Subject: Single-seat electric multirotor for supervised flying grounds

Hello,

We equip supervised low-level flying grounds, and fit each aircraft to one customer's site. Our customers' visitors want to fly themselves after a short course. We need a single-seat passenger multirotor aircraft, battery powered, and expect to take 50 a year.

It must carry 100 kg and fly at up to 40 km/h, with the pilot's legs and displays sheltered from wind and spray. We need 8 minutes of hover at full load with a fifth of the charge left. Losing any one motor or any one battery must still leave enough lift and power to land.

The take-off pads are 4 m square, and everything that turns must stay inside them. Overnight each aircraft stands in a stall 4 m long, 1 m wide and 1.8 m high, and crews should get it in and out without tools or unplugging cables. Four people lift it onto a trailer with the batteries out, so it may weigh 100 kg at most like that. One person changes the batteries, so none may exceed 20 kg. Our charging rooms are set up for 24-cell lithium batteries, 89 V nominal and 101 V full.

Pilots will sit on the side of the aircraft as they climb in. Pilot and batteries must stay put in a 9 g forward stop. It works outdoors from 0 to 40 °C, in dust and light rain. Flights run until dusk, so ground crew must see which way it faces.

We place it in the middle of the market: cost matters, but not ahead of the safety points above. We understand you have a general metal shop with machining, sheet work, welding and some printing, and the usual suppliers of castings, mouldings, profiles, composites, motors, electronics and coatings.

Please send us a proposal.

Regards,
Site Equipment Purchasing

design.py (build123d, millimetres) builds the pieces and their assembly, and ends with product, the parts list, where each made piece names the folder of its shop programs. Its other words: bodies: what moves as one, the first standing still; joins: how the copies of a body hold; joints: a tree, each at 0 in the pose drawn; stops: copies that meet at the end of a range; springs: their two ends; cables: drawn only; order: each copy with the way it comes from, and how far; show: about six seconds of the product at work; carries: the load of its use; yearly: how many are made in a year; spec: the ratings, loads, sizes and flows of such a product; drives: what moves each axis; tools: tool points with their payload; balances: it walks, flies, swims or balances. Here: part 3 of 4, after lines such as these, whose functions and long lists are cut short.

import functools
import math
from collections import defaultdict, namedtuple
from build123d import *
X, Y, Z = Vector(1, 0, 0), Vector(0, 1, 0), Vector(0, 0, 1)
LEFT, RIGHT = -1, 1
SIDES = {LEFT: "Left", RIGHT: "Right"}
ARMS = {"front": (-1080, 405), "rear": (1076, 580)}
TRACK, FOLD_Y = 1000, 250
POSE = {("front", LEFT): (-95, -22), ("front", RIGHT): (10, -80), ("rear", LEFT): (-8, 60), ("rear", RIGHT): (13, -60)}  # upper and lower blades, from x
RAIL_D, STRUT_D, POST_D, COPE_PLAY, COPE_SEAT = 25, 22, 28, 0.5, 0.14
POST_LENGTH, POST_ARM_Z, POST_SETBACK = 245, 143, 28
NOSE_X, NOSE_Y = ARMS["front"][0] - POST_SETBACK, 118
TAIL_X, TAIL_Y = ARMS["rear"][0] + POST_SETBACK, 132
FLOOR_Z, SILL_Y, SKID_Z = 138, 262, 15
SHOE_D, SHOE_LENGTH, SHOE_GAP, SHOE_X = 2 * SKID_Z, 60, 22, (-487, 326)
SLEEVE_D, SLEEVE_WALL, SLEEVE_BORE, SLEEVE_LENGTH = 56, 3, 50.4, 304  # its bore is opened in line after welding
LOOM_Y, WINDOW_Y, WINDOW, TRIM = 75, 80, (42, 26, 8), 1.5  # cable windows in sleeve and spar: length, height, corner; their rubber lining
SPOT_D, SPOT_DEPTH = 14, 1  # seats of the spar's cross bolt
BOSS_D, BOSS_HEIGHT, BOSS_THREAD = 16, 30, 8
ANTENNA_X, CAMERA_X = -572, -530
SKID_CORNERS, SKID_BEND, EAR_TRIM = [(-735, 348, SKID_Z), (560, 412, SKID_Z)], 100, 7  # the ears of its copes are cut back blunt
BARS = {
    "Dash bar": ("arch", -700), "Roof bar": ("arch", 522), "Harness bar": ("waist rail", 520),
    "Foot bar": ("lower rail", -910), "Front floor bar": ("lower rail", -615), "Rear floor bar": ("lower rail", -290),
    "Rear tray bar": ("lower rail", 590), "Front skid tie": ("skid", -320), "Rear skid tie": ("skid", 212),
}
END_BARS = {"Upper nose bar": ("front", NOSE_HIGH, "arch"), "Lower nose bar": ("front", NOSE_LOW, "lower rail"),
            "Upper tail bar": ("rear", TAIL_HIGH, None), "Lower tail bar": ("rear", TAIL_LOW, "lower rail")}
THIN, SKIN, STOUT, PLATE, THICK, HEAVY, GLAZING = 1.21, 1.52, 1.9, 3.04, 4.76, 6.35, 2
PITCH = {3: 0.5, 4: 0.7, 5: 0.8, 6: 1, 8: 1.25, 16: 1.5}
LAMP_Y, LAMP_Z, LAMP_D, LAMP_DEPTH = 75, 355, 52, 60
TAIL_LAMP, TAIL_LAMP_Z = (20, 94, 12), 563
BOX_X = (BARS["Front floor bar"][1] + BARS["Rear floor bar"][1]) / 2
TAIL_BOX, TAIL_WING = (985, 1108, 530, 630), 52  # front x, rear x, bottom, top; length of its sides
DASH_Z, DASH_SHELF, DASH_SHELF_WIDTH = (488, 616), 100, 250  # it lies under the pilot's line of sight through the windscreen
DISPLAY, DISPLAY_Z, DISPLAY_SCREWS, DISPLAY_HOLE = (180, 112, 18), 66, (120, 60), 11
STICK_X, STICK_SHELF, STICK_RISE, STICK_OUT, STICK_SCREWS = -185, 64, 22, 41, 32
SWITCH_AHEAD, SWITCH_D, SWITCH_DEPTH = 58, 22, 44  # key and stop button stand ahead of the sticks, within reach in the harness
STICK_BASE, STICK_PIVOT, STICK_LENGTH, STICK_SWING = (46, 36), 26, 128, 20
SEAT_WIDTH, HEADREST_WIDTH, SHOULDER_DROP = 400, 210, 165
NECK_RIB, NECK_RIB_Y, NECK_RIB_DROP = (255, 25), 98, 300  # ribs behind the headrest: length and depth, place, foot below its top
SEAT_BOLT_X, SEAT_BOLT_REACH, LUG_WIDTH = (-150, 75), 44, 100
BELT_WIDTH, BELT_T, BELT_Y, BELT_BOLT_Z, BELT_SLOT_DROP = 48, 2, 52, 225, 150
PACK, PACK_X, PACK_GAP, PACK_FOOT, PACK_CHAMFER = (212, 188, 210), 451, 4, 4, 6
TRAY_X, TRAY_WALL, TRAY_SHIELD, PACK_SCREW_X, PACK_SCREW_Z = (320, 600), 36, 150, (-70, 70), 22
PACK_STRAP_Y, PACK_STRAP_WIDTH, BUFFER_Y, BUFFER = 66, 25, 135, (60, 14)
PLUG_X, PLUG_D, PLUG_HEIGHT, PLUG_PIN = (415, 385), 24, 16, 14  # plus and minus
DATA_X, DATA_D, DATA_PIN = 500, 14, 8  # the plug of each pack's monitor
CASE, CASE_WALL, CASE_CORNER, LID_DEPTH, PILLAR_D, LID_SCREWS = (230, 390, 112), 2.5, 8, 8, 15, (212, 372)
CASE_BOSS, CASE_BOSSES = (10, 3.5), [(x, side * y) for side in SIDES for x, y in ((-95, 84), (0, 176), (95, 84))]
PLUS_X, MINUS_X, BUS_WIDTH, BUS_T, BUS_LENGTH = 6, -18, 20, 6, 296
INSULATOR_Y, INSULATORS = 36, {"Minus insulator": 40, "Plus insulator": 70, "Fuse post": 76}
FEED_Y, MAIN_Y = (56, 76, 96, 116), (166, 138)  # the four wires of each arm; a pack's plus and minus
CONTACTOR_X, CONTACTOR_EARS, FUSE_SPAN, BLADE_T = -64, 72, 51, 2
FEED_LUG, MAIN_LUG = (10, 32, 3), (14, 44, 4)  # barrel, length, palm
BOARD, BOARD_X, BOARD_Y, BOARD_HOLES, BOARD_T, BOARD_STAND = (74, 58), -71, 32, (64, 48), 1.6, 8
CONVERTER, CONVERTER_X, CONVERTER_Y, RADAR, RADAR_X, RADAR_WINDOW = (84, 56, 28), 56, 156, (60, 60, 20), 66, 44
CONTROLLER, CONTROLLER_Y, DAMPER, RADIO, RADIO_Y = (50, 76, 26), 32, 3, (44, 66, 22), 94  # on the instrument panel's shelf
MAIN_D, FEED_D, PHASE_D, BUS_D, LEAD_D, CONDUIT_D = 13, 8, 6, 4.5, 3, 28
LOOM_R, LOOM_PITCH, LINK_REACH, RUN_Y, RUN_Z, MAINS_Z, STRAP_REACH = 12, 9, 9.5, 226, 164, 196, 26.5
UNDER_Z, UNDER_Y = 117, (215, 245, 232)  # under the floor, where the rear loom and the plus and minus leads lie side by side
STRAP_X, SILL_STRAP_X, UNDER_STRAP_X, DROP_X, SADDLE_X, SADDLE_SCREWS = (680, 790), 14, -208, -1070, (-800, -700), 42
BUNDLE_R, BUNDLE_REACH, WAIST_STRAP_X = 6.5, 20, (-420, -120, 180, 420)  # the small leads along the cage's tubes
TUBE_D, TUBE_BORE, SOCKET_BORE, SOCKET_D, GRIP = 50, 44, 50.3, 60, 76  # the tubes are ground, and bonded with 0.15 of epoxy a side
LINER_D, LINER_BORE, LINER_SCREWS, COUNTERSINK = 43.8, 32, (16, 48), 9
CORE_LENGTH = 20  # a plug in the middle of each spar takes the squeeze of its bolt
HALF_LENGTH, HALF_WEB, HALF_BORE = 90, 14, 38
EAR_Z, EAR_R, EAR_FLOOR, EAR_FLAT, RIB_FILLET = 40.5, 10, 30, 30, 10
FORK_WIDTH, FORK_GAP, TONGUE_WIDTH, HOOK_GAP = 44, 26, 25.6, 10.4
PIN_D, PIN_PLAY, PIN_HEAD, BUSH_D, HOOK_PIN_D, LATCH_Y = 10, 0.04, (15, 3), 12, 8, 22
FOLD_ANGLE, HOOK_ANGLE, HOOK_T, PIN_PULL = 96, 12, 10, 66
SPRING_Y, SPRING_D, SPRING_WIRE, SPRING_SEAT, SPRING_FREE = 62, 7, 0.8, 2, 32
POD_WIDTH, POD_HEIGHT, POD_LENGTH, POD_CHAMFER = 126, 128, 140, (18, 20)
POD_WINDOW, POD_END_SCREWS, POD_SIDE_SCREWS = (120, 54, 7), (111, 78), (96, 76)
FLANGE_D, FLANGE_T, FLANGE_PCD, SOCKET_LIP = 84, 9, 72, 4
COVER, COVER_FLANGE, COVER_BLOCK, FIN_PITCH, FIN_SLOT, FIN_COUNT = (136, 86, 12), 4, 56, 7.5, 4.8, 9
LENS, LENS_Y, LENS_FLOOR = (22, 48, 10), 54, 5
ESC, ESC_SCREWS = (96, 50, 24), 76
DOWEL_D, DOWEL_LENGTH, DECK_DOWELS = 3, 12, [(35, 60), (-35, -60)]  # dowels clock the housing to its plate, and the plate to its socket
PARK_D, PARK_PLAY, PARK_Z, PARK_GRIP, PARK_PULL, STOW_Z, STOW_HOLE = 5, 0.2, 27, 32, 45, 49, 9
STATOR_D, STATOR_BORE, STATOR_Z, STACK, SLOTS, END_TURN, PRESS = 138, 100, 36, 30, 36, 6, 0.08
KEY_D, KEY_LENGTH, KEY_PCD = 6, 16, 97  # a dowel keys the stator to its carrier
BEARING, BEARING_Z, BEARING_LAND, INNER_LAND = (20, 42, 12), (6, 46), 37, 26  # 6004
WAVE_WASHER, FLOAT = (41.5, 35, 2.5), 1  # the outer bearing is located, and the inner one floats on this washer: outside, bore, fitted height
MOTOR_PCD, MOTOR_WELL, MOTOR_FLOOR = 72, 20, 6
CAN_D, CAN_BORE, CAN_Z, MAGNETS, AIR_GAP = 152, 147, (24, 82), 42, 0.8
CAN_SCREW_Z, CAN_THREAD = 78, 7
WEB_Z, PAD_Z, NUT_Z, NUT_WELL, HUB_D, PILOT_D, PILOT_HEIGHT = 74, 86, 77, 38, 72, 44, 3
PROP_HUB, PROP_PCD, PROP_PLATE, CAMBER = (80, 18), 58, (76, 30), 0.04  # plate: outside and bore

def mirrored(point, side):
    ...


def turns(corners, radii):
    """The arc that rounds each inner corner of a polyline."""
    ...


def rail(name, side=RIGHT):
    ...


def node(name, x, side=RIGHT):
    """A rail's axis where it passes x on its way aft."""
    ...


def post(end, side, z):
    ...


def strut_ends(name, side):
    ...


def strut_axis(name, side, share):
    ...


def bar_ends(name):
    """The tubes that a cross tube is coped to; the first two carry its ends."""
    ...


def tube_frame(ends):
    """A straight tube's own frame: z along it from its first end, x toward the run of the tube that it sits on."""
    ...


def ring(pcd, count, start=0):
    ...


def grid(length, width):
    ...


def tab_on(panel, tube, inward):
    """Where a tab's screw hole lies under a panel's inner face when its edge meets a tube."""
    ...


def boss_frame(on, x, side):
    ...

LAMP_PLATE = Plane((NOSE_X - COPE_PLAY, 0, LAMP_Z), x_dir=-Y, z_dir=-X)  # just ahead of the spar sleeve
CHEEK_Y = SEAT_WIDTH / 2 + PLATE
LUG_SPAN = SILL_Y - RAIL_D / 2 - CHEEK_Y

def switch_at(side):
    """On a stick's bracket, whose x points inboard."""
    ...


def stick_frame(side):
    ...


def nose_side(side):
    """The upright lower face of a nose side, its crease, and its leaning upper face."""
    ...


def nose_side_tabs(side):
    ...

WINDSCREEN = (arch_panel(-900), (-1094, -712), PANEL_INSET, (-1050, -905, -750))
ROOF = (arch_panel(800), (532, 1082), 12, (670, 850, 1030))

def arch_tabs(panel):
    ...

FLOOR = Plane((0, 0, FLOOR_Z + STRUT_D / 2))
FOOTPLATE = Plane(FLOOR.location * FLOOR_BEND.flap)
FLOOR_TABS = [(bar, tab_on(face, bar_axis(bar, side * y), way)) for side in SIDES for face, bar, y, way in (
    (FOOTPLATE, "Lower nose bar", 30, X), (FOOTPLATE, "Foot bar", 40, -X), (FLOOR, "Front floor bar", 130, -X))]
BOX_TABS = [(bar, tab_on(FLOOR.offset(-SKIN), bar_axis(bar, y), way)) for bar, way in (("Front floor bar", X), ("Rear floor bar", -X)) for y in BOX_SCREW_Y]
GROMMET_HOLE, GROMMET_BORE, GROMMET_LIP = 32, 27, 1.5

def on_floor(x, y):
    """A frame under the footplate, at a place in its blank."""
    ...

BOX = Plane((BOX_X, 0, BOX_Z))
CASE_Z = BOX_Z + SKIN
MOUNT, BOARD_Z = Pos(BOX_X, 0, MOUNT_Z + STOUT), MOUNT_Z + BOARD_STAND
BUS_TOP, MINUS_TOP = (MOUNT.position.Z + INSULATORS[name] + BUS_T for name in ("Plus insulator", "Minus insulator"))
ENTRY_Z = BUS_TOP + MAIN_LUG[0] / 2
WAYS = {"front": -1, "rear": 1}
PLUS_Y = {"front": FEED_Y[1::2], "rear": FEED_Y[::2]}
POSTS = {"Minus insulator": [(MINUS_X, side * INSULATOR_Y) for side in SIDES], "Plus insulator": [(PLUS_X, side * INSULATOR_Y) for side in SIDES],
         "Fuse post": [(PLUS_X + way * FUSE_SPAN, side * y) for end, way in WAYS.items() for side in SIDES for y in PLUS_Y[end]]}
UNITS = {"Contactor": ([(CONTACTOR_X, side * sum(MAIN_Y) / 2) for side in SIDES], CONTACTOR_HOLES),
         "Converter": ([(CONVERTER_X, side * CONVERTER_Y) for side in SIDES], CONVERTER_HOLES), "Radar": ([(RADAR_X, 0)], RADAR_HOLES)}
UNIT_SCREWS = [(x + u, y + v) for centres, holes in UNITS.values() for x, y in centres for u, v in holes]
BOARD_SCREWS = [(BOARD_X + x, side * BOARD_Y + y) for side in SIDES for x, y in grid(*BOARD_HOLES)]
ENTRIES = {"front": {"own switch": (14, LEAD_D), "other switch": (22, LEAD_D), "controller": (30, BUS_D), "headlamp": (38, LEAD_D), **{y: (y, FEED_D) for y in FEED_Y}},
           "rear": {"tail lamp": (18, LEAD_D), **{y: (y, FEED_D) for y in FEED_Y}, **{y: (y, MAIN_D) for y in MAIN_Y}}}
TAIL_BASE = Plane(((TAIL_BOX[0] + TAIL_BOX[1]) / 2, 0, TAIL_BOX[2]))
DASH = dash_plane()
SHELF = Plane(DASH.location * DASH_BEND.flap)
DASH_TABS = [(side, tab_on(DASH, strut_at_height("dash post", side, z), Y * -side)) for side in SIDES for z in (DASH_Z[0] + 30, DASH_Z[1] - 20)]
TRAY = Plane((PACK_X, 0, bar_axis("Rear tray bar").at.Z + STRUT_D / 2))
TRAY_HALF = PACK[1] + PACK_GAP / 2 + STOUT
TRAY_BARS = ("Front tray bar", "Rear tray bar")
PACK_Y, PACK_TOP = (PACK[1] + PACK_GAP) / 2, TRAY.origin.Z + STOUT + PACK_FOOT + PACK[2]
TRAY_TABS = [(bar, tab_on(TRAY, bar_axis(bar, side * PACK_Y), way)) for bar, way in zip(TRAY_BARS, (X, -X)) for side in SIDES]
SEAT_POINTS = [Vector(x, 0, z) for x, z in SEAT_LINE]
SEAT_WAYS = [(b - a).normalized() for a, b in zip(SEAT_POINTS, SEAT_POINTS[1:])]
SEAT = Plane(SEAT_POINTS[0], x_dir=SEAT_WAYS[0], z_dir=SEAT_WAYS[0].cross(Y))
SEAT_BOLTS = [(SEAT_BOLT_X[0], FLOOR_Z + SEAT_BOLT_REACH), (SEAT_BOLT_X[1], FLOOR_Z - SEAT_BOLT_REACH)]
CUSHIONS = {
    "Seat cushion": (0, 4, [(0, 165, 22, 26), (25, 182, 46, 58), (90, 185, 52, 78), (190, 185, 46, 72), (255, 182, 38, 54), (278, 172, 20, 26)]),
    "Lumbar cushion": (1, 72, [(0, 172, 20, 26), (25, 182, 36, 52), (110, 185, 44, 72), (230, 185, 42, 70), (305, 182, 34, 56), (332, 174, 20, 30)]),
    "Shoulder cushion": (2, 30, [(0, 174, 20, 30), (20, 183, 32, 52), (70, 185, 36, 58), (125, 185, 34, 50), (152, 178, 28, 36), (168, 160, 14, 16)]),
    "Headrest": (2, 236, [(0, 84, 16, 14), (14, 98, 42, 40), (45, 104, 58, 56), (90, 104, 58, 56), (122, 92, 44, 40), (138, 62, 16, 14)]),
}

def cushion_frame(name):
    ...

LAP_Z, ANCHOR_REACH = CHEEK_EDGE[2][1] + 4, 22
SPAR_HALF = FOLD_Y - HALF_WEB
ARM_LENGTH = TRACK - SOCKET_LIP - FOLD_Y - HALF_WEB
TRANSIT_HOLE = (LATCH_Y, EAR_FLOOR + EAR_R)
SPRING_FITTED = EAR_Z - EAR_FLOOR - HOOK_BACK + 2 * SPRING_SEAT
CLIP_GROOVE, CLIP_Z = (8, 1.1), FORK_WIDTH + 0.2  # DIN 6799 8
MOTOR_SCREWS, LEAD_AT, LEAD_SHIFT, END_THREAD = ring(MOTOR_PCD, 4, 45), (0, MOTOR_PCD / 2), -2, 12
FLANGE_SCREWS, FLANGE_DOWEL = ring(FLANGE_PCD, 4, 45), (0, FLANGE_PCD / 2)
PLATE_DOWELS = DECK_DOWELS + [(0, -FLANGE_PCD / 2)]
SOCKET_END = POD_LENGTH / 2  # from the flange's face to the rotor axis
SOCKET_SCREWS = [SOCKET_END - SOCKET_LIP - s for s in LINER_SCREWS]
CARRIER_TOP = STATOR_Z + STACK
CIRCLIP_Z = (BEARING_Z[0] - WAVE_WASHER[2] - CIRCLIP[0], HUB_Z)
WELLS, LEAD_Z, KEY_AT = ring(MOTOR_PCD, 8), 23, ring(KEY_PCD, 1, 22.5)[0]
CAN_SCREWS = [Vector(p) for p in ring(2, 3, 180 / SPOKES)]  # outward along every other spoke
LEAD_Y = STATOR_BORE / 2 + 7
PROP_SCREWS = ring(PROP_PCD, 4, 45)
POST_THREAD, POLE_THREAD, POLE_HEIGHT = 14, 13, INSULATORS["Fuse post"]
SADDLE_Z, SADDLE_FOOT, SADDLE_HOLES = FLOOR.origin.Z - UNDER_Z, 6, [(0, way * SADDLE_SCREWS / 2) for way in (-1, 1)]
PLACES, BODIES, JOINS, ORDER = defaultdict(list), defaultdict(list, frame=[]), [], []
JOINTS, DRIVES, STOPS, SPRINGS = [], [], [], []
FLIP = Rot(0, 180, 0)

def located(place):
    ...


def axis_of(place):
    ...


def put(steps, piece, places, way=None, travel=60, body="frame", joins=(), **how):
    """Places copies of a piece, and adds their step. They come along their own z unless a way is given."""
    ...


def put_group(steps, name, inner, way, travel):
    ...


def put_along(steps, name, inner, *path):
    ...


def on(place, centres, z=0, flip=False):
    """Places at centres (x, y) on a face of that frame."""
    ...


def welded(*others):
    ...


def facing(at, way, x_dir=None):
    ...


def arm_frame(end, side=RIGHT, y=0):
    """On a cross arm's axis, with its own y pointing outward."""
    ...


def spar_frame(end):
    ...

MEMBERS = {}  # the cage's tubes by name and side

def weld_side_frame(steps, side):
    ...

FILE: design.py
def weld_cage():
    weld_side_frame(ORDER, LEFT)
    carriers = {name: spec[0] for name, spec in {**BARS, **END_BARS}.items()} | {"Front tray bar": "lower post"}

    def bar(name):
        MEMBERS[name] = put(ORDER, name, tube_frame(bar_ends(name)), Y)

    for name in (n for n, rail_name in carriers.items() if rail_name != "skid"):
        bar(name)
    MEMBERS["tail box"] = put(ORDER, "Tail box", TAIL_BASE, Y, 200)
    right = []
    weld_side_frame(right, RIGHT)
    put_group(ORDER, "right side frame", right, Y, 300)
    JOINS.extend([MEMBERS["tail box"], MEMBERS["rear", side], "weld"] for side in SIDES)
    for end in ARMS:
        MEMBERS[end] = put(ORDER, "Spar sleeve", spar_frame(end), Y, 330, joins=welded(*[MEMBERS[end, side] for side in SIDES]))
    for side in SIDES:
        MEMBERS["skid strut", side] = put(ORDER, f"{SIDES[side]} skid strut", tube_frame(strut_ends("skid strut", side)), Vector(0, side, -1), joins=welded(MEMBERS["lower rail", side]))
        MEMBERS["skid", side] = put(ORDER, f"{SIDES[side]} skid", Pos(), Vector(0, side, -0.62), 100, joins=welded(MEMBERS["lower rail", side], MEMBERS["skid strut", side]))
        for name in ("Front skid tie", "Rear skid tie") if side == LEFT else ():
            bar(name)
    JOINS.extend([MEMBERS[name], MEMBERS[rail_name, side], "weld"] for name, rail_name in carriers.items() for side in SIDES)

    tabs = [(tab_on(face, tube, inward), (member, side)) for side in SIDES for face, member, tube, inward in nose_side_tabs(side)]
    tabs += [(tab, ("arch", side)) for panel in (WINDSCREEN, ROOF) for side, tab in arch_tabs(panel)]
    tabs += [(tab, name) for name, tab in FLOOR_TABS + BOX_TABS + TRAY_TABS]
    tabs += [(tab, ("dash post", side)) for side, tab in DASH_TABS]
    for tab, member in tabs:
        put(ORDER, "Tab", tab.offset(-THICK), travel=30, joins=welded(MEMBERS[member]))
    MEMBERS["lamp plate"] = put(ORDER, "Lamp plate", LAMP_PLATE, joins=welded(*[MEMBERS["front", side] for side in SIDES]))
    for side in SIDES:
        for x, up in zip(SEAT_BOLT_X, (Z, -Z)):
            put(ORDER, "Seat lug", facing(Vector(x, side * (CHEEK_Y + LUG_SPAN), FLOOR_Z) - up * HEAVY / 2, up, Y * -side), joins=welded(MEMBERS["lower rail", side]))
        put(ORDER, f"{SIDES[side]} stick bracket", stick_frame(side), Y * side, joins=welded(MEMBERS["diagonal", side]))
        put(ORDER, "Boss", boss_frame("arch", ANTENNA_X, side), joins=welded(MEMBERS["arch", side]))
    put(ORDER, "Boss", boss_frame("skid", CAMERA_X, LEFT), joins=welded(MEMBERS["skid", LEFT]))

    for side in SIDES:
        for end in ARMS:
            for z, way in ((0, -Z), (POST_LENGTH, Z)):
                put(ORDER, "Post plug", facing(post(end, side, ARMS[end][1] - POST_ARM_Z + z).at, way), travel=20, joins=[(MEMBERS[end, side], "press")])
        start, following = rail("waist rail", side)[0][:2]
        put(ORDER, "Post plug", facing(start, start - following), travel=20, joins=[(MEMBERS["waist rail", side], "press")])
        for x in SHOE_X:
            tube = node("skid", x, side)
            put(ORDER, "Skid shoe", facing(tube.at, tube.way, Z.cross(tube.way) * -side), Y * side, 40, joins=[(MEMBERS["skid", side], "glue")])


def panel_screws(tabs, t, piece="Panel screw"):
    """One step for the screws of each flat face."""
    for way in {tuple(round(v, 3) for v in tab.z_dir) for tab in tabs}:
        put(ORDER, piece, [tab.offset(t) for tab in tabs if (tab.z_dir - Vector(way)).length < 0.01], travel=12)


def fit_spars():
    for end in ARMS:
        steps = []
        spar = MEMBERS["spar", end] = put(steps, "Spar", spar_frame(end))
        put(steps, "Spar core", spar_frame(end) * facing((0, 0, 0), Y, Z), Y, SPAR_HALF + CORE_LENGTH, joins=[(spar, "glue")])
        for side in SIDES:
            put(steps, "Tube liner", arm_frame(end, side, FOLD_Y) * facing((0, -HALF_WEB, 0), -Y, X), Y * side, 90, joins=[(spar, "glue")])
        put_group(ORDER, f"{end} spar", steps, Y, 420)
        JOINS.append([spar, MEMBERS[end], "glue"])
        seat = SLEEVE_D / 2 - SPOT_DEPTH
        put(ORDER, "Spar bolt", spar_frame(end) * Pos(0, 0, seat), travel=70)
        put(ORDER, "Lock nut M6", spar_frame(end) * Pos(0, 0, -seat) * FLIP, travel=40)
        put(ORDER, "Window trim", on(spar_frame(end), [(0, side * WINDOW_Y) for side in SIDES]), joins=[(spar, "snap")], path=[X * -WAYS[end] * 25, Z * 70])


def socket_screws(steps, frame, stations, body="frame"):
    for way in (X, -X):
        put(steps, "Tube screw", [frame * facing(way * SOCKET_D / 2 + Y * y, way) for y in stations], travel=20, body=body)


# An interlock board's sockets: a front and a rear column
PORT_NAMES = (("key", "headlamp", "stop", "controller"), ("supply", "tail lamp", "coil", "radar"))
PORTS = {name: (22 * (2 * column - 1), 10 * row - 16) for column, names in enumerate(PORT_NAMES) for row, name in enumerate(names)}
CASE_AT = Pos(BOX_X, 0, CASE_Z)
SIDEWAYS = Y * -700  # out of the cage, over the left lower rail


def fit_floor():
    steps = []
    plate = put(steps, "Footplate", FLOOR)
    put(steps, "Floor grommet", [on_floor(DROP_X, side * LOOM_Y) for side in SIDES], travel=15, joins=[(plate, "snap")])
    put_along(ORDER, "footplate", steps, (0, 0, 10), (70, 0, 50), (380, 0, 0), SIDEWAYS)
    panel_screws([tab for _, tab in FLOOR_TABS], PLATE, "Fixing screw")
    for x in SADDLE_X:
        put(ORDER, "Cable saddle", [on_floor(x, side * LOOM_Y) * FLIP for side in SIDES], travel=60)
        put(ORDER, "Fixing screw", [place for side in SIDES for place in on(on_floor(x, side * LOOM_Y), SADDLE_HOLES, PLATE)], travel=12)


def fit_switchgear():
    gear = []
    plate = put(gear, "Mounting plate", MOUNT * Pos(0, 0, -STOUT))
    put(gear, "Standoff", on(MOUNT, BOARD_SCREWS, -STOUT), -Z, 15, joins=[(plate, "press")])
    put(gear, "Interlock board", [Pos(BOX_X + BOARD_X, side * BOARD_Y, BOARD_Z) for side in SIDES], travel=20)
    put(gear, "Board screw", on(Pos(BOX_X, 0, BOARD_Z), BOARD_SCREWS, BOARD_T), travel=20)
    for name, (centres, _) in UNITS.items():
        put(gear, name, on(MOUNT, centres), travel=30)
    put(gear, "Fixing screw", on(MOUNT, UNIT_SCREWS, -STOUT, True), travel=12)
    for name, centres in POSTS.items():
        put(gear, name, on(MOUNT, centres), travel=85)
        put(gear, "Button screw M6", on(MOUNT, centres, -STOUT, True), travel=15)
    for name, x in (("Minus insulator", MINUS_X), ("Plus insulator", PLUS_X)):
        put(gear, "Busbar", MOUNT * Pos(x, 0, INSULATORS[name]), travel=50)
        put(gear, "Terminal screw", on(MOUNT, POSTS[name], INSULATORS[name] + BUS_T), travel=50)

    sealed = []
    case = put(sealed, "Switch case", CASE_AT)
    put_group(sealed, "switchgear", gear, Z, 110)
    put(sealed, "Panel screw", on(MOUNT, CASE_BOSSES), travel=110)
    for end, way in WAYS.items():
        entries = [facing((BOX_X + way * CASE[0] / 2, 0, ENTRY_Z), X * way, Y * side) for side in SIDES]
        put(sealed, f"{end.capitalize()} cable entry", entries, travel=15, joins=[(case, "snap")])

    steps = []
    put(steps, "Switch box", BOX)
    put_group(steps, "switch case", sealed, Z, 130)
    put(steps, "Fixing screw", on(BOX, grid(*LID_SCREWS), flip=True), travel=12)
    put_along(ORDER, "switch box", steps, (0, 0, 135), SIDEWAYS)  # its lips lie on the tabs, and the hatch's screws clamp them


def feed_lug(end, side, y):
    """A plus wire ends on its fuse, a minus wire on the bar."""
    x, z = (PLUS_X + WAYS[end] * FUSE_SPAN, BUS_TOP + BLADE_T) if y in PLUS_Y[end] else (MINUS_X, MINUS_TOP)
    return facing((BOX_X + x, side * y, z), Z, X * WAYS[end])


def main_lugs(side):
    return [Pos(BOX_X + x, side * y, z) for x, y, z in zip((CONTACTOR_X, MINUS_X), MAIN_Y, (BUS_TOP, MINUS_TOP))]


def close_switchgear():
    """Once the cables are drawn in, they are bolted and plugged from above; then the lid and the hatch go on."""
    def bolt(piece, places, t, aft=0):
        put(ORDER, piece, places, path=[Z * 2, X * aft, Z * 90] if aft else [Z * 90])
        put(ORDER, "Terminal screw", [place * Pos(0, 0, t) for place in places], travel=90)

    feeds = [(end, side, y) for end, side in CORNERS for y in FEED_Y]
    fused = [(end, side, y) for end, side, y in feeds if y in PLUS_Y[end]]
    for end, aft in (("front", 0), ("rear", MAIN_LUG[1])):  # the minus lugs from aft slide in under the plus bar
        bolt("Feed lug", [feed_lug(*feed) for feed in feeds if feed[0] == end and feed not in fused], FEED_LUG[2], aft)
    for pole, aft in enumerate((0, MAIN_LUG[1])):
        bolt("Main lug", [main_lugs(side)[pole] for side in SIDES], MAIN_LUG[2], aft)
    top = Pos(BOX_X, 0, BUS_TOP)
    put(ORDER, "Main fuse", on(top, [((CONTACTOR_X + PLUS_X) / 2, side * MAIN_Y[1]) for side in SIDES]), travel=90)
    put(ORDER, "Terminal screw", on(top, [(x, side * MAIN_Y[1]) for x in (CONTACTOR_X, PLUS_X) for side in SIDES], MAIN_LUG[2]), travel=90)
    put(ORDER, "Motor fuse", on(top, [(PLUS_X + WAYS[end] * FUSE_SPAN / 2, side * y) for end, side, y in fused]), travel=90)
    put(ORDER, "Terminal screw", on(top, [(PLUS_X, side * y) for _, side, y in fused], BLADE_T), travel=90)
    bolt("Feed lug", [feed_lug(*feed) for feed in fused], FEED_LUG[2])
    put(ORDER, "Case lid", CASE_AT * Pos(0, 0, CASE[2]) * FLIP, path=[Z * 40, SIDEWAYS])
    put(ORDER, "Plate screw", on(CASE_AT, grid(*LID_SCREWS), CASE[2]), travel=40)
    put(ORDER, "Hatch", FLOOR, path=[Z * 20, SIDEWAYS])
    put(ORDER, "Hatch screw", [tab.offset(SKIN + PLATE) for _, tab in BOX_TABS], travel=15)


SHIELD = (2 * TRAY_HALF - 24, TRAY_SHIELD - 23)


def fit_battery_tray():
    steps = []
    tray = put(steps, "Battery tray", TRAY)
    wall_at = Vector(TRAY_X[0] + STOUT, 0, TRAY.origin.Z)
    put(steps, "Pack buffer", [facing(wall_at + (0, side * BUFFER_Y, 2 * STOUT + BUFFER[1] / 2), X, Y) for side in SIDES], travel=40, joins=[(tray, "glue")])
    put(steps, "Fire shield", facing(wall_at + Z * (TRAY_SHIELD - 3 - SHIELD[1] / 2), X, Y), travel=40, joins=[(tray, "glue")])
    put_along(ORDER, "battery tray", steps, (0, 0, 10), (182, 0, 115), (0, -600, 0))
    panel_screws([tab for _, tab in TRAY_TABS], STOUT)


def fit_packs():
    """Each pack is lifted up between the lower rails, and slid along the tray to its buffer, where the screws find their holes."""
    for side in SIDES:
        pack = put(ORDER, "Battery pack", TRAY.location * Pos(0, side * PACK_Y, STOUT), path=[X * (PACK[0] + 2), Y * -side * PACK_Y, X * 70, Z * -180, X * 600])
        put(ORDER, "Button screw M6", [facing((PACK_X + x, side * TRAY_HALF, TRAY.origin.Z + PACK_SCREW_Z), Y * side) for x in PACK_SCREW_X], travel=15)
        put(ORDER, "Pack strap", Pos(0, side * PACK_STRAP_Y, 0), joins=[(MEMBERS[bar], "tie") for bar in TRAY_BARS], in_place="threaded")
        for piece, places in (("Battery plug", PLUG_X), ("Data plug", [DATA_X])):  # plugged in and latched
            put(ORDER, piece, [Pos(x, side * PACK_Y, PACK_TOP) for x in places], joins=[(pack, "press")], path=[Z * 14, Y * side * 400])


def fit_seat():
    steps = []
    pan = put(steps, "Seat pan", SEAT)
    for side in SIDES:
        put(steps, "Seat cheek", Plane.XZ.offset(SEAT_WIDTH / 2 if side == LEFT else -CHEEK_Y), Y * side, joins=welded(pan))
        foot = SEAT_POINTS[3] - SEAT_WAYS[2] * NECK_RIB_DROP + Y * (side * NECK_RIB_Y - PLATE / 2)
        put(steps, "Neck rib", Plane(foot, x_dir=SEAT_WAYS[2], z_dir=Y), Y.cross(SEAT_WAYS[2]), joins=welded(pan))
    put_along(ORDER, "seat", steps, (0, 0, -135), (-62, 0, -10), (0, 0, -105), (-240, 0, -380), (0, 0, -150))

    def from_inside(piece, x, z, side):
        put(ORDER, piece, facing((x, side * SEAT_WIDTH / 2, z), Y * -side), path=[Y * -side * 20, (-x - 100, 0, 80 if z < BELT_BOLT_Z else 0), Z * (600 - z), Y * -700])

    for x, z in SEAT_BOLTS:
        for side in SIDES:
            put(ORDER, "Seat bolt", facing((x, side * (CHEEK_Y + HEAVY), z), Y * side), travel=20)
            from_inside("Lock nut M8", x, z, side)
    for name in CUSHIONS:
        frame = cushion_frame(name)
        put(ORDER, name, frame, joins=[(pan, "glue")], path=[frame.z_dir * 90, Vector(-100, 0, 680) - frame.origin - frame.z_dir * 90, Y * -700])
    belt = put(ORDER, "Lap belt", Pos(SEAT_BOLT_X[1], 0, 0), Z, 420)
    ORDER[-1]["put"].append(put([], "Buckle", Pos(SEAT_BOLT_X[1], 0, LAP_Z + BELT_T / 2)))
    anchors = {side: Plane((SEAT_BOLT_X[1], side * CHEEK_Y, BELT_BOLT_Z), x_dir=X * -side, z_dir=Y * side) for side in SIDES}
    ORDER[-1]["put"] += [put([], "Belt anchor", anchor) for anchor in anchors.values()]
    for side, anchor in anchors.items():
        from_inside("Belt bolt", SEAT_BOLT_X[1], BELT_BOLT_Z, side)  # its smooth head lies toward the hip
        put(ORDER, "Lock nut M8", anchor.offset(BELT_T), path=[Y * side * 13, Z * 180, Y * side * 400])
        put(ORDER, "Shoulder strap", Pos(0, side * BELT_Y, 0), joins=[(MEMBERS["Harness bar"], "tie"), (belt, "sew")], in_place="threaded")


def on_shelf(y):
    return SHELF.location * Pos(y, -DASH_SHELF / 2 - 4, 0) * FLIP


def switch_frame(side):
    return stick_frame(side).location * Pos(*switch_at(side), HEAVY)


def fit_cockpit():
    steps = []
    panel = put(steps, "Instrument panel", DASH)
    put(steps, "Display", DASH.location * Pos(0, DISPLAY_Z, SKIN))
    put(steps, "Fixing screw", on(DASH.location * Pos(0, DISPLAY_Z, 0), grid(*DISPLAY_SCREWS), flip=True), travel=12)
    for side in SIDES:
        pad = put(steps, "Damper pad", on_shelf(side * CONTROLLER_Y), travel=40, joins=[(panel, "glue")])
        put(steps, "Flight controller", on_shelf(side * CONTROLLER_Y) * Pos(0, 0, DAMPER), travel=40, joins=[(pad, "glue")])
    put(steps, "Radio", on_shelf(RADIO_Y), travel=40, joins=[(panel, "glue")])
    put_along(ORDER, "instrument panel", steps, DASH.z_dir * 400, Z * 120, SIDEWAYS)
    put(ORDER, "Panel screw", [tab.offset(SKIN) for _, tab in DASH_TABS], path=[DASH.z_dir * 400, Z * 200, SIDEWAYS])
    put(ORDER, "Grommet", [facing((TAIL_BOX[0] + SKIN, side * LOOM_Y, ARMS["rear"][1]), -X) for side in SIDES], travel=15, joins=[(MEMBERS["tail box"], "snap")])

    for side, name in ((LEFT, "Key switch"), (RIGHT, "Stop button")):
        put(ORDER, name, switch_frame(side), travel=50)
        put(ORDER, "Switch nut", switch_frame(side) * Pos(0, 0, -HEAVY) * FLIP, travel=45)
    for side in SIDES:
        name, frame = f"{SIDES[side].lower()} stick", stick_frame(side).location
        steps = []
        put(steps, "Stick base", frame * Pos(0, 0, HEAVY))
        steps[-1]["put"].append(put([], "Stick", frame * Pos(0, 0, HEAVY + STICK_PIVOT), body=name))
        ORDER.append(steps[-1] | {"travel": 15})
        put(ORDER, "Cover screw", on(frame, grid(STICK_SCREWS, STICK_SCREWS), flip=True), travel=14)
        JOINTS.append({"name": name, "type": "ball", "on": "frame", "moves": name, "at": (frame * Pos(0, 0, HEAVY + STICK_PIVOT)).position, "axis": Z,
                       "range": {"tilt": [-STICK_SWING, STICK_SWING], "lean": [-STICK_SWING, STICK_SWING], "turn": [-15, 15]}, "holds_by": "hand"})  # a spring in the unit centres it
        put(ORDER, "Antenna", boss_frame("arch", ANTENNA_X, side).offset(BOSS_HEIGHT), travel=20)
        lamp = LAMP_PLATE.location * Pos(side * LAMP_Y, 0, STOUT)
        put(ORDER, "Headlamp", lamp, travel=30)
        ORDER[-1]["put"].append(put([], "Headlamp lens", lamp * Pos(0, 0, LAMP_DEPTH - 3)))
        put(ORDER, "Lock nut M8", lamp * Pos(0, 0, -STOUT) * FLIP, travel=16)
        put(ORDER, "Tail lamp", Pos(post("rear", side, TAIL_LAMP_Z).at), X, 30, joins=[(MEMBERS["rear", side], "glue")])
    put(ORDER, "Camera", boss_frame("skid", CAMERA_X, LEFT).offset(BOSS_HEIGHT), travel=15)


def fit_panels():
    for side in SIDES:
        lower = nose_side(side)[0]
        put(ORDER, f"{SIDES[side]} nose side", lower, Y * side, 200)
        panel_screws([tab_on(face, tube, inward) for face, _, tube, inward in nose_side_tabs(side)], THIN)
    for piece, panel, t in (("Windscreen", WINDSCREEN, GLAZING), ("Roof panel", ROOF, THIN)):
        put(ORDER, piece, panel[0], Z, 100)
        panel_screws([tab for _, tab in arch_tabs(panel)], t)


def pod_half(end, side, upper):
    """The lower motor and its controller are the upper ones turned over about the arm."""
    return arm_frame(end, side, TRACK) * (Pos() if upper else FLIP)


def cover_frame(end, side, upper):
    return pod_half(end, side, upper) * facing(X * POD_WIDTH / 2, X, Y)


def corner_name(end, side):
    return f"{end} {SIDES[side].lower()}"


def spin(end, side, upper):
    """1 for anticlockwise from above: neighbours, and the two of a pair, turn against each other."""
    return side * (1 if end == "front" else -1) * (1 if upper else -1)


def rotor_name(end, side, upper):
    return f"{corner_name(end, side)} {'upper' if upper else 'lower'}"


def rotor_frame(end, side, upper):
    return pod_half(end, side, upper) * Pos(0, 0, POD_HEIGHT / 2) * Rot(0, 0, POSE[end, side][0] if upper else -POSE[end, side][1])


def fit_motor(steps, end, side, upper, arm, housing):
    name, base, rotor = rotor_name(end, side, upper), pod_half(end, side, upper) * Pos(0, 0, POD_HEIGHT / 2), rotor_frame(end, side, upper)
    out, inner = axis_of(base), []
    carrier = put(inner, "Stator carrier", base, body=arm)
    for z, way, joins in zip(BEARING_Z, (-out, out), ((), [(carrier, "press")])):
        put(inner, "Bearing outer ring", base * Pos(0, 0, z), way, 30, arm, joins)
        inner[-1]["put"].append(put([], "Bearing inner ring", rotor * Pos(0, 0, z), body=name))
        if way.dot(out) < 0:
            put(inner, "Motor shaft", rotor, -out, 110, name)
            put(inner, "Bearing spacer", rotor * Pos(0, 0, z + BEARING[2]), out, 80, name)
    put(inner, "Wave washer", base * Pos(0, 0, BEARING_Z[0] - WAVE_WASHER[2]), -out, 30, arm)
    for z, way in zip(CIRCLIP_Z, (-out, out)):
        put(inner, "Circlip", base * Pos(0, 0, z), way, 50, arm, [(carrier, "snap")])
    put(inner, "Stator key", base * Pos(*KEY_AT, CARRIER_TOP - KEY_LENGTH), out, 25, arm, [(carrier, "press")])
    stator = put(inner, "Stator", base, out, 60, arm, [(carrier, "press")])
    put_group(steps, name + " stator", inner, out, 20)
    put(steps, "Motor screw", on(base, MOTOR_SCREWS, MOTOR_FLOOR), travel=90, body=arm)
    put(steps, "Lead seal", on(base, [LEAD_AT]), body=arm, joins=[(housing, "glue"), (carrier, "glue")], in_place="poured")
    inner = []
    cap = put(inner, "Rotor cap", rotor, body=name)
    magnets = put(inner, "Magnet ring", rotor, -out, 30, name, [(cap, "press")])
    for way in CAN_SCREWS:
        put(inner, "Can screw", rotor * facing(way * CAN_D / 2 + Z * CAN_SCREW_Z, way), travel=12, body=name)
    put_group(steps, name + " rotor", inner, out, 70)
    put(steps, "Shaft nut", rotor * Pos(0, 0, NUT_Z), travel=25, body=name)  # tightened to 40 N m
    JOINTS.append({"name": name, "type": "hinge", "on": arm, "moves": name, "at": (base * Pos(0, 0, STATOR_Z)).position, "axis": Z})
    DRIVES.append({"joint": name, "by": [stator, magnets], "rated": 25, "peak": 50, "speed": 2400 * 6, "brake": False})

    inner, cover = [], cover_frame(end, side, upper)
    plate = put(inner, "Controller cover", cover, body=arm)
    put(inner, "Speed controller", cover, -axis_of(cover), 20, arm)
    put(inner, "Controller screw", on(cover, [(way * ESC_SCREWS / 2, 0) for way in (1, -1)], COVER[2]), travel=20, body=arm)
    for piece, way in (("Position light", 1), ("Marker light", -1)):
        put(inner, piece, cover * Pos(way * LENS_Y, 0, LENS_FLOOR), travel=15, body=arm, joins=[(plate, "glue")])
    put_group(steps, name + " controller", inner, axis_of(cover), 40)
    put(steps, "Cover screw", on(cover, grid(*POD_SIDE_SCREWS), COVER_FLANGE), travel=15, body=arm)


def fit_arm(end, side):
    """The tubes are bonded in a jig that holds the rotor axis upright; close holes and dowels keep it so."""
    corner = corner_name(end, side)
    arm, hook, pin, parking = (f"{corner} {word}" for word in ("arm", "latch", "safety pin", "parking pin"))
    joint, pod, out, pivot = arm_frame(end, side, FOLD_Y), arm_frame(end, side, TRACK), Y * side, X * side
    root = put(ORDER, "Root half", joint * Rot(0, 0, 180), out, 100, joins=[(MEMBERS["spar", end], "glue")])
    socket_screws(ORDER, joint * Rot(0, 0, 180), [HALF_WEB + s for s in LINER_SCREWS])
    put(ORDER, "Loom guide", joint * facing(Y * -HALF_WEB, Y), travel=30, joins=[(root, "glue")])
    steps = []
    tube = put(steps, "Arm tube", joint * Pos(0, HALF_WEB + ARM_LENGTH / 2, 0), body=arm)
    put(steps, "Tube liner", joint * facing(Y * HALF_WEB, Y, X), -out, 90, arm, [(tube, "glue")])
    put(steps, "Tube liner", pod * facing(Y * -SOCKET_LIP, -Y, X), out, 90, arm, [(tube, "glue")])
    face = pod * facing(Y * -POD_LENGTH / 2, -Y, X)
    plate = put(steps, "Pod plate", face, out, 90, arm)
    put(steps, "Pod dowel", on(face, PLATE_DOWELS, HEAVY - DOWEL_LENGTH), out, 15, arm, [(plate, "press")])
    put(steps, "Pin grommet", face * Pos(0, STOW_Z, 0), travel=15, body=arm, joins=[(plate, "snap")])
    put(steps, "Pod socket", pod * facing(Y * -POD_LENGTH / 2, Y, X), out, 90, arm, [(tube, "glue")])
    socket_screws(steps, pod, [z - SOCKET_END for z in SOCKET_SCREWS], arm)
    put(steps, "Flange screw", on(face, FLANGE_SCREWS, HEAVY), travel=20, body=arm)
    housing = put(steps, "Pod housing", pod, out, 90, arm)
    put(steps, "Plate screw", on(face, grid(*POD_END_SCREWS), HEAVY), travel=20, body=arm)
    for upper in (True, False):
        fit_motor(steps, end, side, upper, arm, housing)
    cap = pod * facing(Y * POD_LENGTH / 2, Y, X)
    put(steps, "Pod cap", cap, travel=20, body=arm)
    put(steps, "Cover screw", on(cap, grid(*POD_END_SCREWS), 4), travel=25, body=arm)

    def across(y, z, start=-FORK_WIDTH / 2):
        return joint * facing((start, y, z), X, Y)

    half = put(steps, "Arm half", joint, -out, 100, arm, [(tube, "glue")])
    socket_screws(steps, joint, [HALF_WEB + s for s in LINER_SCREWS], arm)
    put(steps, "Loom guide", joint * facing(Y * HALF_WEB, -Y), travel=30, body=arm, joins=[(half, "glue")])
    put(steps, "Pivot bush", across(0, EAR_Z, -12.5), travel=40, body=arm, joins=[(half, "press")])
    top = Vector(0, SPRING_Y, SPRING_SEAT - EAR_FLOOR)
    spring = put(steps, "Latch spring", joint * facing(top, -Z), travel=30, body=arm)
    lever = put(steps, "Latch hook", across(0, -EAR_Z, -HOOK_T / 2), -Z, 40, hook)
    put(steps, "Hook pin", across(LATCH_Y, -EAR_Z, -12), travel=40, body=arm, joins=[(half, "press")])
    put_group(ORDER, arm, steps, out, 80)
    for y, z in ((0, EAR_Z), (-LATCH_Y, -EAR_Z)):
        catch = put(ORDER, "Fold pin", across(y, z), -pivot, 60)
        put(ORDER, "Pin clip", across(y, z, CLIP_Z - FORK_WIDTH / 2) * Rot(0, 0, -90 if z > 0 else 90), Z if z > 0 else -Z, 20, joins=[(catch, "snap")])
    pull = X * math.copysign(1, ARMS[end][0])  # away from the cage
    put(ORDER, "Safety pin", facing((joint * Pos(0, 0, -EAR_Z)).position + pull * FORK_WIDTH / 2, -pull), pull, PIN_PULL, pin)
    put(ORDER, "Parking pin", face * Pos(0, STOW_Z, HEAVY + GROMMET_LIP) * FLIP, -out, PARK_PULL, parking)

    parked = {rotor_name(end, side, upper): -angle for upper, angle in zip((True, False), POSE[end, side])}
    JOINTS.insert(0, {"name": corner + " fold", "type": "hinge", "on": "frame", "moves": arm, "at": (joint * Pos(0, 0, EAR_Z)).position, "axis": pivot, "range": [0, FOLD_ANGLE],
                      "after": {pin + ".slide": PIN_PULL, hook: HOOK_ANGLE, **parked}, "holds_by": [lever, catch]})  # with the safety pin, which also locks it folded
    JOINTS.append({"name": hook, "type": "hinge", "on": arm, "moves": hook, "at": (joint * Pos(0, LATCH_Y, -EAR_Z)).position, "axis": pivot, "range": [0, HOOK_ANGLE], "after": {pin + ".slide": PIN_PULL}})
    # Each pin is pulled by hand and carried half a turn round to its other hole; its balls lock it until its button is pressed
    for name, body, between, way, stroke in ((pin, "frame", across(-TRANSIT_HOLE[0] / 2, (TRANSIT_HOLE[1] - EAR_Z) / 2), pull, PIN_PULL),
                                             (parking, arm, face * Pos(0, (STOW_Z + POD_HEIGHT / 2 + PARK_Z) / 2, 0), -out, PARK_PULL)):
        JOINTS.append({"name": name, "type": "turn-slide", "on": body, "moves": name, "at": between.position, "axis": way,
                       "range": {"slide": [0, stroke], "turn": [0, 180]}, "after": {name + ".slide": stroke}, "loose": True})
    STOPS.extend({"joint": corner + " fold", "at": at, "between": [half, root]} for at in (0, FOLD_ANGLE))
    SPRINGS.append({"copy": spring, "from": [arm, (joint * Pos(top)).position], "to": [hook, (joint * Pos(top - Z * SPRING_FITTED)).position]})

def fit_propellers(end, side):
    for upper, angle in zip((True, False), POSE[end, side]):
        name, rotor = rotor_name(end, side, upper), rotor_frame(end, side, upper)
        hub = Pos((rotor * Pos(0, 0, PAD_Z + PROP_HUB[1] / 2)).position) * Rot(0, 0, angle)
        put(ORDER, "Anticlockwise propeller" if spin(end, side, upper) > 0 else "Clockwise propeller", hub, axis_of(rotor), 30, name)
        put(ORDER, "Propeller plate", rotor * Pos(0, 0, PAD_Z + PROP_HUB[1]), travel=20, body=name)
        put(ORDER, "Propeller screw", on(rotor, PROP_SCREWS, PAD_Z + PROP_HUB[1] + PLATE), travel=40, body=name)


def beside(tube, side=RIGHT):
    """A frame on a tube whose x points inboard."""
    inboard = Y * -side
    return Plane(tube.at, x_dir=inboard - tube.way * inboard.dot(tube.way), z_dir=tube.way)


SILL_LOOMS = [(SILL_Y - RUN_Y, FLOOR_Z - RUN_Z, LOOM_R), (SILL_Y - RUN_Y, FLOOR_Z - MAINS_Z - 7, 7)]
UNDER_LOOMS = [(SILL_Y - y, FLOOR_Z - UNDER_Z, r) for y, r in zip(UNDER_Y, (LOOM_R - 1, 7, 7))]
LEAD_STRAPS = [("diagonal", 0.62), ("diagonal", 0.85), ("shin post", 0.14), ("shin post", 0.6)]


def fit_straps():
    for side in SIDES:
        for piece, places in (("Loom strap", STRAP_X), ("Waist strap", WAIST_STRAP_X)):
            put(ORDER, piece, [beside(node("waist rail", x, side), side) for x in places], joins=[(MEMBERS["waist rail", side], "tie")], in_place="tied")
        for piece, x in (("Sill strap", SILL_STRAP_X), ("Under strap", UNDER_STRAP_X)):
            put(ORDER, piece, facing((x, side * SILL_Y, FLOOR_Z), X * side, Y * -side), joins=[(MEMBERS["lower rail", side], "tie")], in_place="tied")
        for name, share in LEAD_STRAPS:
            put(ORDER, "Lead strap", beside(strut_axis(name, side, share), side), joins=[(MEMBERS[name, side], "tie")], in_place="tied")


CORNERS = [(end, side) for end in ARMS for side in SIDES]
weld_cage()
fit_spars()
fit_floor()
fit_switchgear()
fit_cockpit()
fit_seat()
fit_battery_tray()
fit_panels()
for corner in CORNERS:
    fit_arm(*corner)
close_switchgear()
fit_packs()
fit_straps()
for corner in CORNERS:
    fit_propellers(*corner)



CABLES = []


def run(corners, radius, across=None, offset=(0, 0), body="frame"):
    """Stations of one wire that keeps its place in a bundle along a path with rounded corners."""
    corners = [Vector(c) for c in corners]
    way = (corners[1] - corners[0]).normalized()
    shift = Vector() if across is None else across * offset[0] + way.cross(across) * offset[1]
    stations = [[body, corners[0] + shift, way]]
    for turn in turns(corners, [radius] * len(corners)):
        hinge = Axis((0, 0, 0), turn.before.cross(turn.after))
        for point, share in ((turn.entry, 0), (turn.middle, 0.5), (turn.exit, 1)):
            station = [body, point + shift.rotate(hinge, turn.angle * share), turn.before.rotate(hinge, turn.angle * share)]
            stations += [station] if (station[1] - stations[-1][1]).length > 1 else []
        shift, way = shift.rotate(hinge, turn.angle), turn.after
    return stations + [[body, corners[-1] + shift, way]]


def cable(d, stations, finish="black rubber"):
    CABLES.append({"d": d, "finish": finish, "through": stations})


def lead(d, corners, before=()):
    """A single cable, bent to a little over three diameters."""
    cable(d, [*before, *run(corners, 3.1 * d)])


def inside(frame, *points):
    return [(located(frame) * Pos(Vector(p))).position for p in points]


def sided(side, *points):
    return [mirrored(p, side) for p in points]


def bundled(tube, place, inboard=0, down=0):
    """Where a small lead lies beside a tube of the right side; the even places take the thicker ones."""
    x, y = ring(2 * BUNDLE_R - BUS_D, 6)[place]
    return beside(tube).from_local_coords((BUNDLE_REACH + max(tube.d - RAIL_D, 0) / 2 + x + inboard, y + down, 0))


def up_strut(name, place, *shares):
    return [bundled(strut_axis(name, RIGHT, share), place) for share in shares]


def along_waist(place):
    return [bundled(node("waist rail", x), place) for x in (440, *range(300, -451, -105), -480)]


def under_floor(x, aside=0, above=0):
    return (on_floor(x, LOOM_Y + aside) * Pos(0, 0, above - SADDLE_Z)).position


def knee(aside=0, above=0):
    """Where the front loom turns from the footplate's slope to run level."""
    at = under_floor(SADDLE_X[0], aside, above)
    return at + FOOTPLATE.x_dir * (UNDER_Z + above - at.Z) / FOOTPLATE.x_dir.Z


def entry(end, side, y, depth=0):
    """A point on the line of a hole in a cable entry, so far inside the case's wall."""
    return Vector(BOX_X + WAYS[end] * (CASE[0] / 2 - depth), side * y, ENTRY_Z)


def to_port(name, channel, rise=22):
    x, y = PORTS[name]
    socket = Vector(BOX_X + BOARD_X + x, channel * BOARD_Y + y, BOARD_Z + BOARD_T)
    return [socket + Z * rise, socket]


def to_controller(side, channel, row, y):
    """Corners up past the end of the shelf at y, and over to a row of sockets on a flight controller."""
    z, top, socket = -27 - 8 * row, DAMPER + CONTROLLER[2], channel * CONTROLLER_Y + side * 12
    return inside(DASH, (side * y, -24, z), (side * (y - 14), top + 18, z), (socket, top + 18, z), (socket, top, z))


def from_aft(side, channel, row):
    """Leads that come from aft pass side by side under the instrument panel."""
    y = 160 + 6 * row
    return inside(DASH, (side * y, -24, 20)) + to_controller(side, channel, row, y)


def slack(u, v):
    """Stations of a wire that is coiled loosely in the arm tube, so that it can pay out when the arm folds."""
    first, last, count = -GRIP - 14, FOLD_Y - TRACK + CONDUIT_REACH + 4, 26

    def at(k):
        swell = (TUBE_BORE / 2 - LOOM_R - 1) * math.sin(min(k, count - k, 3) * math.pi / 6) ** 2
        return Vector(u + swell * math.cos(k * math.pi / 2), first + (last - first) * k / count, v + swell * math.sin(k * math.pi / 2))
    return [(at(k), (at(k + 0.01) - at(k - 0.01)).normalized()) for k in range(count + 1)]


def through_fold(end, side, u, v, *reaches):
    """Stations so far outboard of a fold, on the way in."""
    return [[corner_name(end, side) + " arm" if y > 0 else "frame", *inside(arm_frame(end, side, FOLD_Y), (u, y, v)), Y * -side] for y in reaches]


CONDUIT_REACH, LOOM_BEND, ESC_TERMINAL = 100, 32, POD_WIDTH / 2 - ESC[2]
DROP = under_floor(DROP_X)
TRUNKS = {
    "front": [DROP + FOOTPLATE.z_dir * (ARMS["front"][1] - DROP.Z) / FOOTPLATE.z_dir.Z, DROP, knee(), (SADDLE_X[1] + 15, LOOM_Y, UNDER_Z)],
    "rear": [(950, LOOM_Y, ARMS["rear"][1]), *[beside(node("waist rail", x)).from_local_coords((STRAP_REACH, 0, 0)) for x in (860, 596)],
             (262, RUN_Y, RUN_Z), (-6, RUN_Y, RUN_Z), (-60, UNDER_Y[0], UNDER_Z), (UNDER_STRAP_X - 8, UNDER_Y[0], UNDER_Z)],
}


def from_pod(end, side, d, u, v, y, trunk):
    """A wire from a controller through the arm, the fold and the spar's window, and along a trunk."""
    (x, z), arm, pod = ARMS[end], corner_name(end, side) + " arm", arm_frame(end, side, TRACK)
    stations = run(inside(pod, (math.copysign(ESC_TERMINAL, u), y, v), (u, y, v), (u, -POD_LENGTH / 2, v)), 3.2 * d, body=arm)
    stations += [[arm, *inside(pod, at), way.rotate(Axis.Z, 90 - 90 * side)] for at, way in slack(u, v)]
    stations += through_fold(end, side, u, v, HALF_WEB, -HALF_WEB)
    return stations + run(sided(side, (x, FOLD_Y - 120, z), (x, LOOM_Y, z), *trunk), LOOM_BEND, X * side, (u, v * side))


def wire_feeds(end, side):
    wires = [from_pod(end, side, FEED_D, u, v, 30, TRUNKS[end]) for u, v in grid(LOOM_PITCH, LOOM_PITCH)]
    for stations, y in zip(sorted(wires, key=lambda wire: round(abs(wire[-1][1].Y))), FEED_Y):
        barrel = inside(feed_lug(end, side, y), (FEED_LUG[1] + 12, 0, FEED_LUG[0] / 2), (FEED_LUG[1], 0, FEED_LUG[0] / 2))
        dip = [] if y in PLUS_Y[end] else [entry(end, side, y, 15), barrel[0]]
        lead(FEED_D, [entry(end, side, y, -8), *dip, barrel[1]], stations)


def wire_links(end, side):
    """Each flight controller has a cable of its own to each pod."""
    x, z = ARMS[end]
    for k, channel in enumerate(SIDES):
        u = channel * side * LINK_REACH
        if end == "front":
            stations = from_pod(end, side, BUS_D, u, 0, 21, [(x + LOOM_BEND + 2, LOOM_Y, z)])[:-1]
            y, place = abs(stations[-1][1].Y), 2 * k
            rail_side = [bundled(node("lower rail", s), place, -4, -18) for s in (-1015, -885)]
            corners = sided(side, (x + LOOM_BEND, y, z), (x + 47, y, z), (x + 40, y, z - 52 + 6 * k), *rail_side, *up_strut("shin post", place, 0.1, 0.8))
            lead(BUS_D, corners + to_controller(side, channel, 6 + k, 164 + 6 * k), stations[:-1])
        else:
            stations = from_pod(end, side, BUS_D, u, 0, 21, [*TRUNKS[end][:2], beside(node("waist rail", STRAP_X[0] - 10)).from_local_coords((STRAP_REACH, 0, 0))])
            dip = [bundled(node("waist rail", s), 2 * k, inboard, down) for s, inboard, down in ((620, 24, 4), (560, 24, 22), (500, 8, 22))]
            lead(BUS_D, sided(side, *dip, *along_waist(2 * k)) + from_aft(side, channel, 2 + k), stations)


def wire_pod(end, side):
    arm = corner_name(end, side) + " arm"
    # The conduit is tied to the loom at its inner end; it slides in the arm, and is stiff enough to push the wires back as the fold shuts
    cable(CONDUIT_D, through_fold(end, side, 0, 0, CONDUIT_REACH, HALF_WEB, -HALF_WEB, -CONDUIT_REACH), "black plastic")
    cable(BUS_D, run(inside(arm_frame(end, side, TRACK), (ESC_TERMINAL, 45, 0), (-ESC_TERMINAL, 45, 0)), 15, body=arm))
    for upper in (True, False):
        half, lead_y, lead_z = pod_half(end, side, upper), LEAD_AT[1] + LEAD_SHIFT, POD_HEIGHT / 2 + LEAD_Z + 2
        for k in (-1, 0, 1):
            u, drop = k * (PHASE_D + 0.1), 16 + k * (PHASE_D + 0.1)
            cable(PHASE_D, run(inside(half, (u, LEAD_Y, lead_z), (u, lead_y, lead_z), (u, lead_y, drop), (ESC_TERMINAL, lead_y, drop)), 18, body=arm))
        for way in (1, -1):
            cable(2, run(inside(cover_frame(end, side, upper), (way * LENS_Y, 0, 0), (way * LENS_Y, 0, -6.5), (way * (ESC[0] / 2 - 1), 0, -6.5)), 6, body=arm))


def wire_pack(side):
    top = PACK_TOP + PLUG_HEIGHT
    for plug, y, under, lug, rise in zip(PLUG_X, MAIN_Y, UNDER_Y[1:], main_lugs(side), (-7, 7)):
        z = MAINS_Z + rise
        down = [(plug, PACK_Y, top), (plug, PACK_Y, top + 45), (plug, RUN_Y, top + 45), (222 - rise, RUN_Y, z), (-28 - rise, RUN_Y, z), (-70 - rise, under, ENTRY_Z)]
        barrel = inside(lug, (MAIN_LUG[1] + 14, 0, MAIN_LUG[0] / 2), (MAIN_LUG[1], 0, MAIN_LUG[0] / 2))
        dip = [entry("rear", side, y, 17), barrel[0]] * (y == MAIN_Y[1])
        lead(MAIN_D, sided(side, *down, (-256 + rise, under, ENTRY_Z)) + [entry("rear", side, y, rise / 2 - 42), *dip, barrel[1]])
    lead(LEAD_D, sided(side, (DATA_X, PACK_Y, top), (DATA_X, PACK_Y, top + 30), (DATA_X - 10, RUN_Y - 24, top + 110), *along_waist(5)) + from_aft(side, side, 4))

    # The converter is fed ahead of the contactor, so that its channel is awake before the contactor closes
    top, lug, edge = CONVERTER[2], POLE_HEIGHT + MAIN_LUG[2] / 2, MAIN_Y[0] + 12
    x, bar, over = CONVERTER_X - CONVERTER[0] / 2, INSULATORS["Minus insulator"] + BUS_T / 2, BOARD_Z + BOARD_T + 22 - MOUNT.position.Z
    for corners, port in (([(CONTACTOR_X, MAIN_Y[0] + 8, lug), (CONTACTOR_X, edge + 7, lug), (x + 10, edge, lug), (x + 10, edge, top)], None),
                          ([(MINUS_X, BUS_LENGTH / 2, bar), (MINUS_X, MAIN_Y[0], bar), (x + 10, MAIN_Y[0], bar), (x + 10, MAIN_Y[0], top)], None),
                          ([(x, MAIN_Y[1] - 4, top - 8), (MINUS_X - 9, MAIN_Y[1] - 4, top - 8), (MINUS_X - 11, FEED_Y[0] + 8, over)], "supply"),
                          ([(CONTACTOR_X, sum(MAIN_Y) / 2 - 28, over), (CONTACTOR_X, FEED_Y[0] + 8, over)], "coil")):
        lead(LEAD_D, sided(side, *inside(MOUNT, *corners)) + (to_port(port, side) if port else []))


def into_case(side, name, port, channel):
    """Corners from under the floor through a front cable entry, and down to a board."""
    y = ENTRIES["front"][name][0]
    return [entry("front", side, y, -62), entry("front", side, y, 16), entry("front", side, y, 16) - Z * 24, *to_port(port, channel)]


def down_shin(side, place, aside):
    """Corners down the shin post, and under the footplate over the front loom."""
    return sided(side, *up_strut("shin post", place, 0.8, -0.03), under_floor(SADDLE_X[0] - 30, aside, 13), knee(aside, 13), under_floor(SADDLE_X[1] + 18 + aside, aside, 13))


def wire_cockpit(side):
    for k, channel in enumerate(SIDES):  # each stick has an output for each controller, and key and stop button a pole for each board
        start = inside(stick_frame(side), (4 * k - 2, 0, HEAVY - 8), (4 * k - 2, 0, -50 - 4 * k), (STICK_OUT + 36 + 4 * k, 0, -50 - 4 * k))
        lead(LEAD_D, start + sided(side, *up_strut("diagonal", k, 0.58, 0.9)) + from_aft(side, channel, k))
        own = channel == side
        start = inside(switch_frame(side), (8 * k - 4, 0, -SWITCH_DEPTH), (8 * k - 4, 0, -SWITCH_DEPTH - 12 - 4 * k), (STICK_OUT + 32, 0, -SWITCH_DEPTH - 12 - 4 * k))
        corners = start + sided(side, *up_strut("diagonal", 3 + 2 * own, 0.68, 0.9), (-610, 186 - 5 * own, 442)) + down_shin(side, 1 + 2 * own, -1 - 4 * own)
        lead(LEAD_D, corners + into_case(side, "own switch" if own else "other switch", "key" if side == LEFT else "stop", channel))
    lead(BUS_D, to_controller(side, side, 5, 158)[::-1] + down_shin(side, 4, 4) + into_case(side, "controller", "controller", side))

    antenna = inside(boss_frame("arch", ANTENNA_X, side), (0, -side * 9, BOSS_HEIGHT + 4), (0, -side * 24, BOSS_HEIGHT + 4))
    down = [bundled(strut_axis("dash post", RIGHT, share), 3, 0, 0) for share in (0.9, 0.5)]
    top = DAMPER + CONTROLLER[2]
    lead(LEAD_D, antenna + sided(side, (-600, 100, 826), *down) + inside(DASH, (side * CONTROLLER_Y, top + 60, -55), (side * CONTROLLER_Y, top, -55)))
    lead(LEAD_D, inside(DASH, (side * 3, DISPLAY_Z, SKIN - 8), (side * 3, DISPLAY_Z, -20), (side * CONTROLLER_Y, DISPLAY_Z, -20), (side * CONTROLLER_Y, top, -20)))


def wire_lamps(side):
    """Their leads join the looms: the tail lamp's in the gap between the four wires, the headlamp's in the groove on their inboard side."""
    stud = Vector(NOSE_X - COPE_PLAY - STOUT + 16, LAMP_Y, LAMP_Z)
    loom = run(sided(side, DROP + FOOTPLATE.z_dir * 50, *TRUNKS["front"][1:]), LOOM_BEND, Y * side, (-LINK_REACH, 0))
    lead(LEAD_D, into_case(side, "headlamp", "headlamp", side), [["frame", mirrored(stud, side), X], *loom])
    lamp, y = (TAIL_X + POST_D / 2 + 4, TAIL_Y, TAIL_LAMP_Z - TAIL_LAMP[1] / 2), ENTRIES["rear"]["tail lamp"][0]
    loom = run(sided(side, lamp, (*lamp[:2], 503), (lamp[0], 100, 503), (1000, 100, 515)), 10) + run(sided(side, *TRUNKS["rear"][1:]), LOOM_BEND)
    above, socket = to_port("tail lamp", side)
    lead(LEAD_D, [entry("rear", side, y, -8), entry("rear", side, y, 16), (entry("rear", side, y, 16).X, side * y, above.Z), (BOX_X + MINUS_X - 12, side * y, above.Z), above, socket], loom)


for side in SIDES:
    wire_pack(side)
    wire_cockpit(side)
    wire_lamps(side)
    for end in ARMS:
        wire_feeds(end, side)
        wire_links(end, side)
        wire_pod(end, side)
over, socket = to_port("radar", RIGHT, 27)
lead(LEAD_D, [*inside(MOUNT, (RADAR_X - 16, 0, RADAR[2])), (BOX_X + RADAR_X - 16, 0, over.Z), (BOX_X + MINUS_X - 20, 0, over.Z), over, socket])
for first, second in ((-CONTROLLER_Y + CONTROLLER[0] / 2, CONTROLLER_Y - CONTROLLER[0] / 2), (CONTROLLER_Y + CONTROLLER[0] / 2, RADIO_Y - RADIO[0] / 2)):
    lead(LEAD_D, [(on_shelf(y) * Pos(0, 0, 14)).position for y in (first, second)])
head, toe, heel = rail("skid", LEFT)[0][:3]
rising, on_skid, reach = (head - toe).normalized(), node("skid", CAMERA_X - 40, LEFT).at, RAIL_D / 2 + LEAD_D
camera = [["frame", boss_frame("skid", CAMERA_X, LEFT).from_local_coords((0, BOSS_D / 2, BOSS_HEIGHT + 2)), Y]]
camera += run([on_skid, toe, head - rising * 39], SKID_BEND, Z.cross(heel - toe).normalized(), (reach, 0))[1:]
under_rail = [bundled(node("lower rail", x), 1, 0, 4) for x in (-690, -760, -850)]
lead(LEAD_D, [camera[-1][1] + rising * 14, head + Vector(-4, 34, -14)] + sided(LEFT, *under_rail, *up_strut("shin post", 5, 0, 0.8)) + inside(DASH, (-150, -24, -96), (-140, DISPLAY_Z + 3, -96), (0, DISPLAY_Z + 3, -40), (0, DISPLAY_Z + 3, SKIN - 8)), camera)


def copies(piece, shape):
    return [place * shape for place in PLACES[piece]]


# Bought pieces: what to order, finish, material and grams
def bought(name, finish, material, grams, **more):
    return {"bought": name, "finish": finish, "material": material, "grams": grams, **more}


def thread(male, size, start, end, pitch=None):
    return {"male": male, "d": size, "pitch": pitch or PITCH[size], "from": list(start), "to": list(end)}


def tapped(centres, size=4, start=0, end=9):
    return [thread(False, size, (x, y, start), (x, y, end)) for x, y in centres]


def made(piece, material, finish, **more):
    return {"folder": piece.lower().replace(" ", "_"), "material": material, "finish": finish, **more}


# Screws in tapped holes go in with medium thread-locker; the terminal screws have captive conical washers
# Controller covers and pod caps go on with a bead of silicone
SCREWS = {"Panel screw": "ISO7380 M4x6", "Fixing screw": "ISO7380 M4x8", "Can screw": "ISO7380 M3x8", "Belt bolt": "ISO7380 M8x16",
          "Tube screw": "ISO10642 M4x14", "Cover screw": "ISO7380 M4x12", "Plate screw": "ISO4762 M4x16", "Flange screw": "ISO4762 M5x16",
          "Motor screw": "ISO4762 M6x16", "Propeller screw": "ISO7380 M6x35", "Controller screw": "ISO7380 M3x16", "Board screw": "ISO4762 M3x6", "Terminal screw": "ISO4762 M6x12",
          "Hatch screw": "ISO7380 M4x10", "Button screw M6": "ISO7380 M6x12", "Seat bolt": "ISO7380 M8x20", "Spar bolt": "ISO4762 M6x65"}
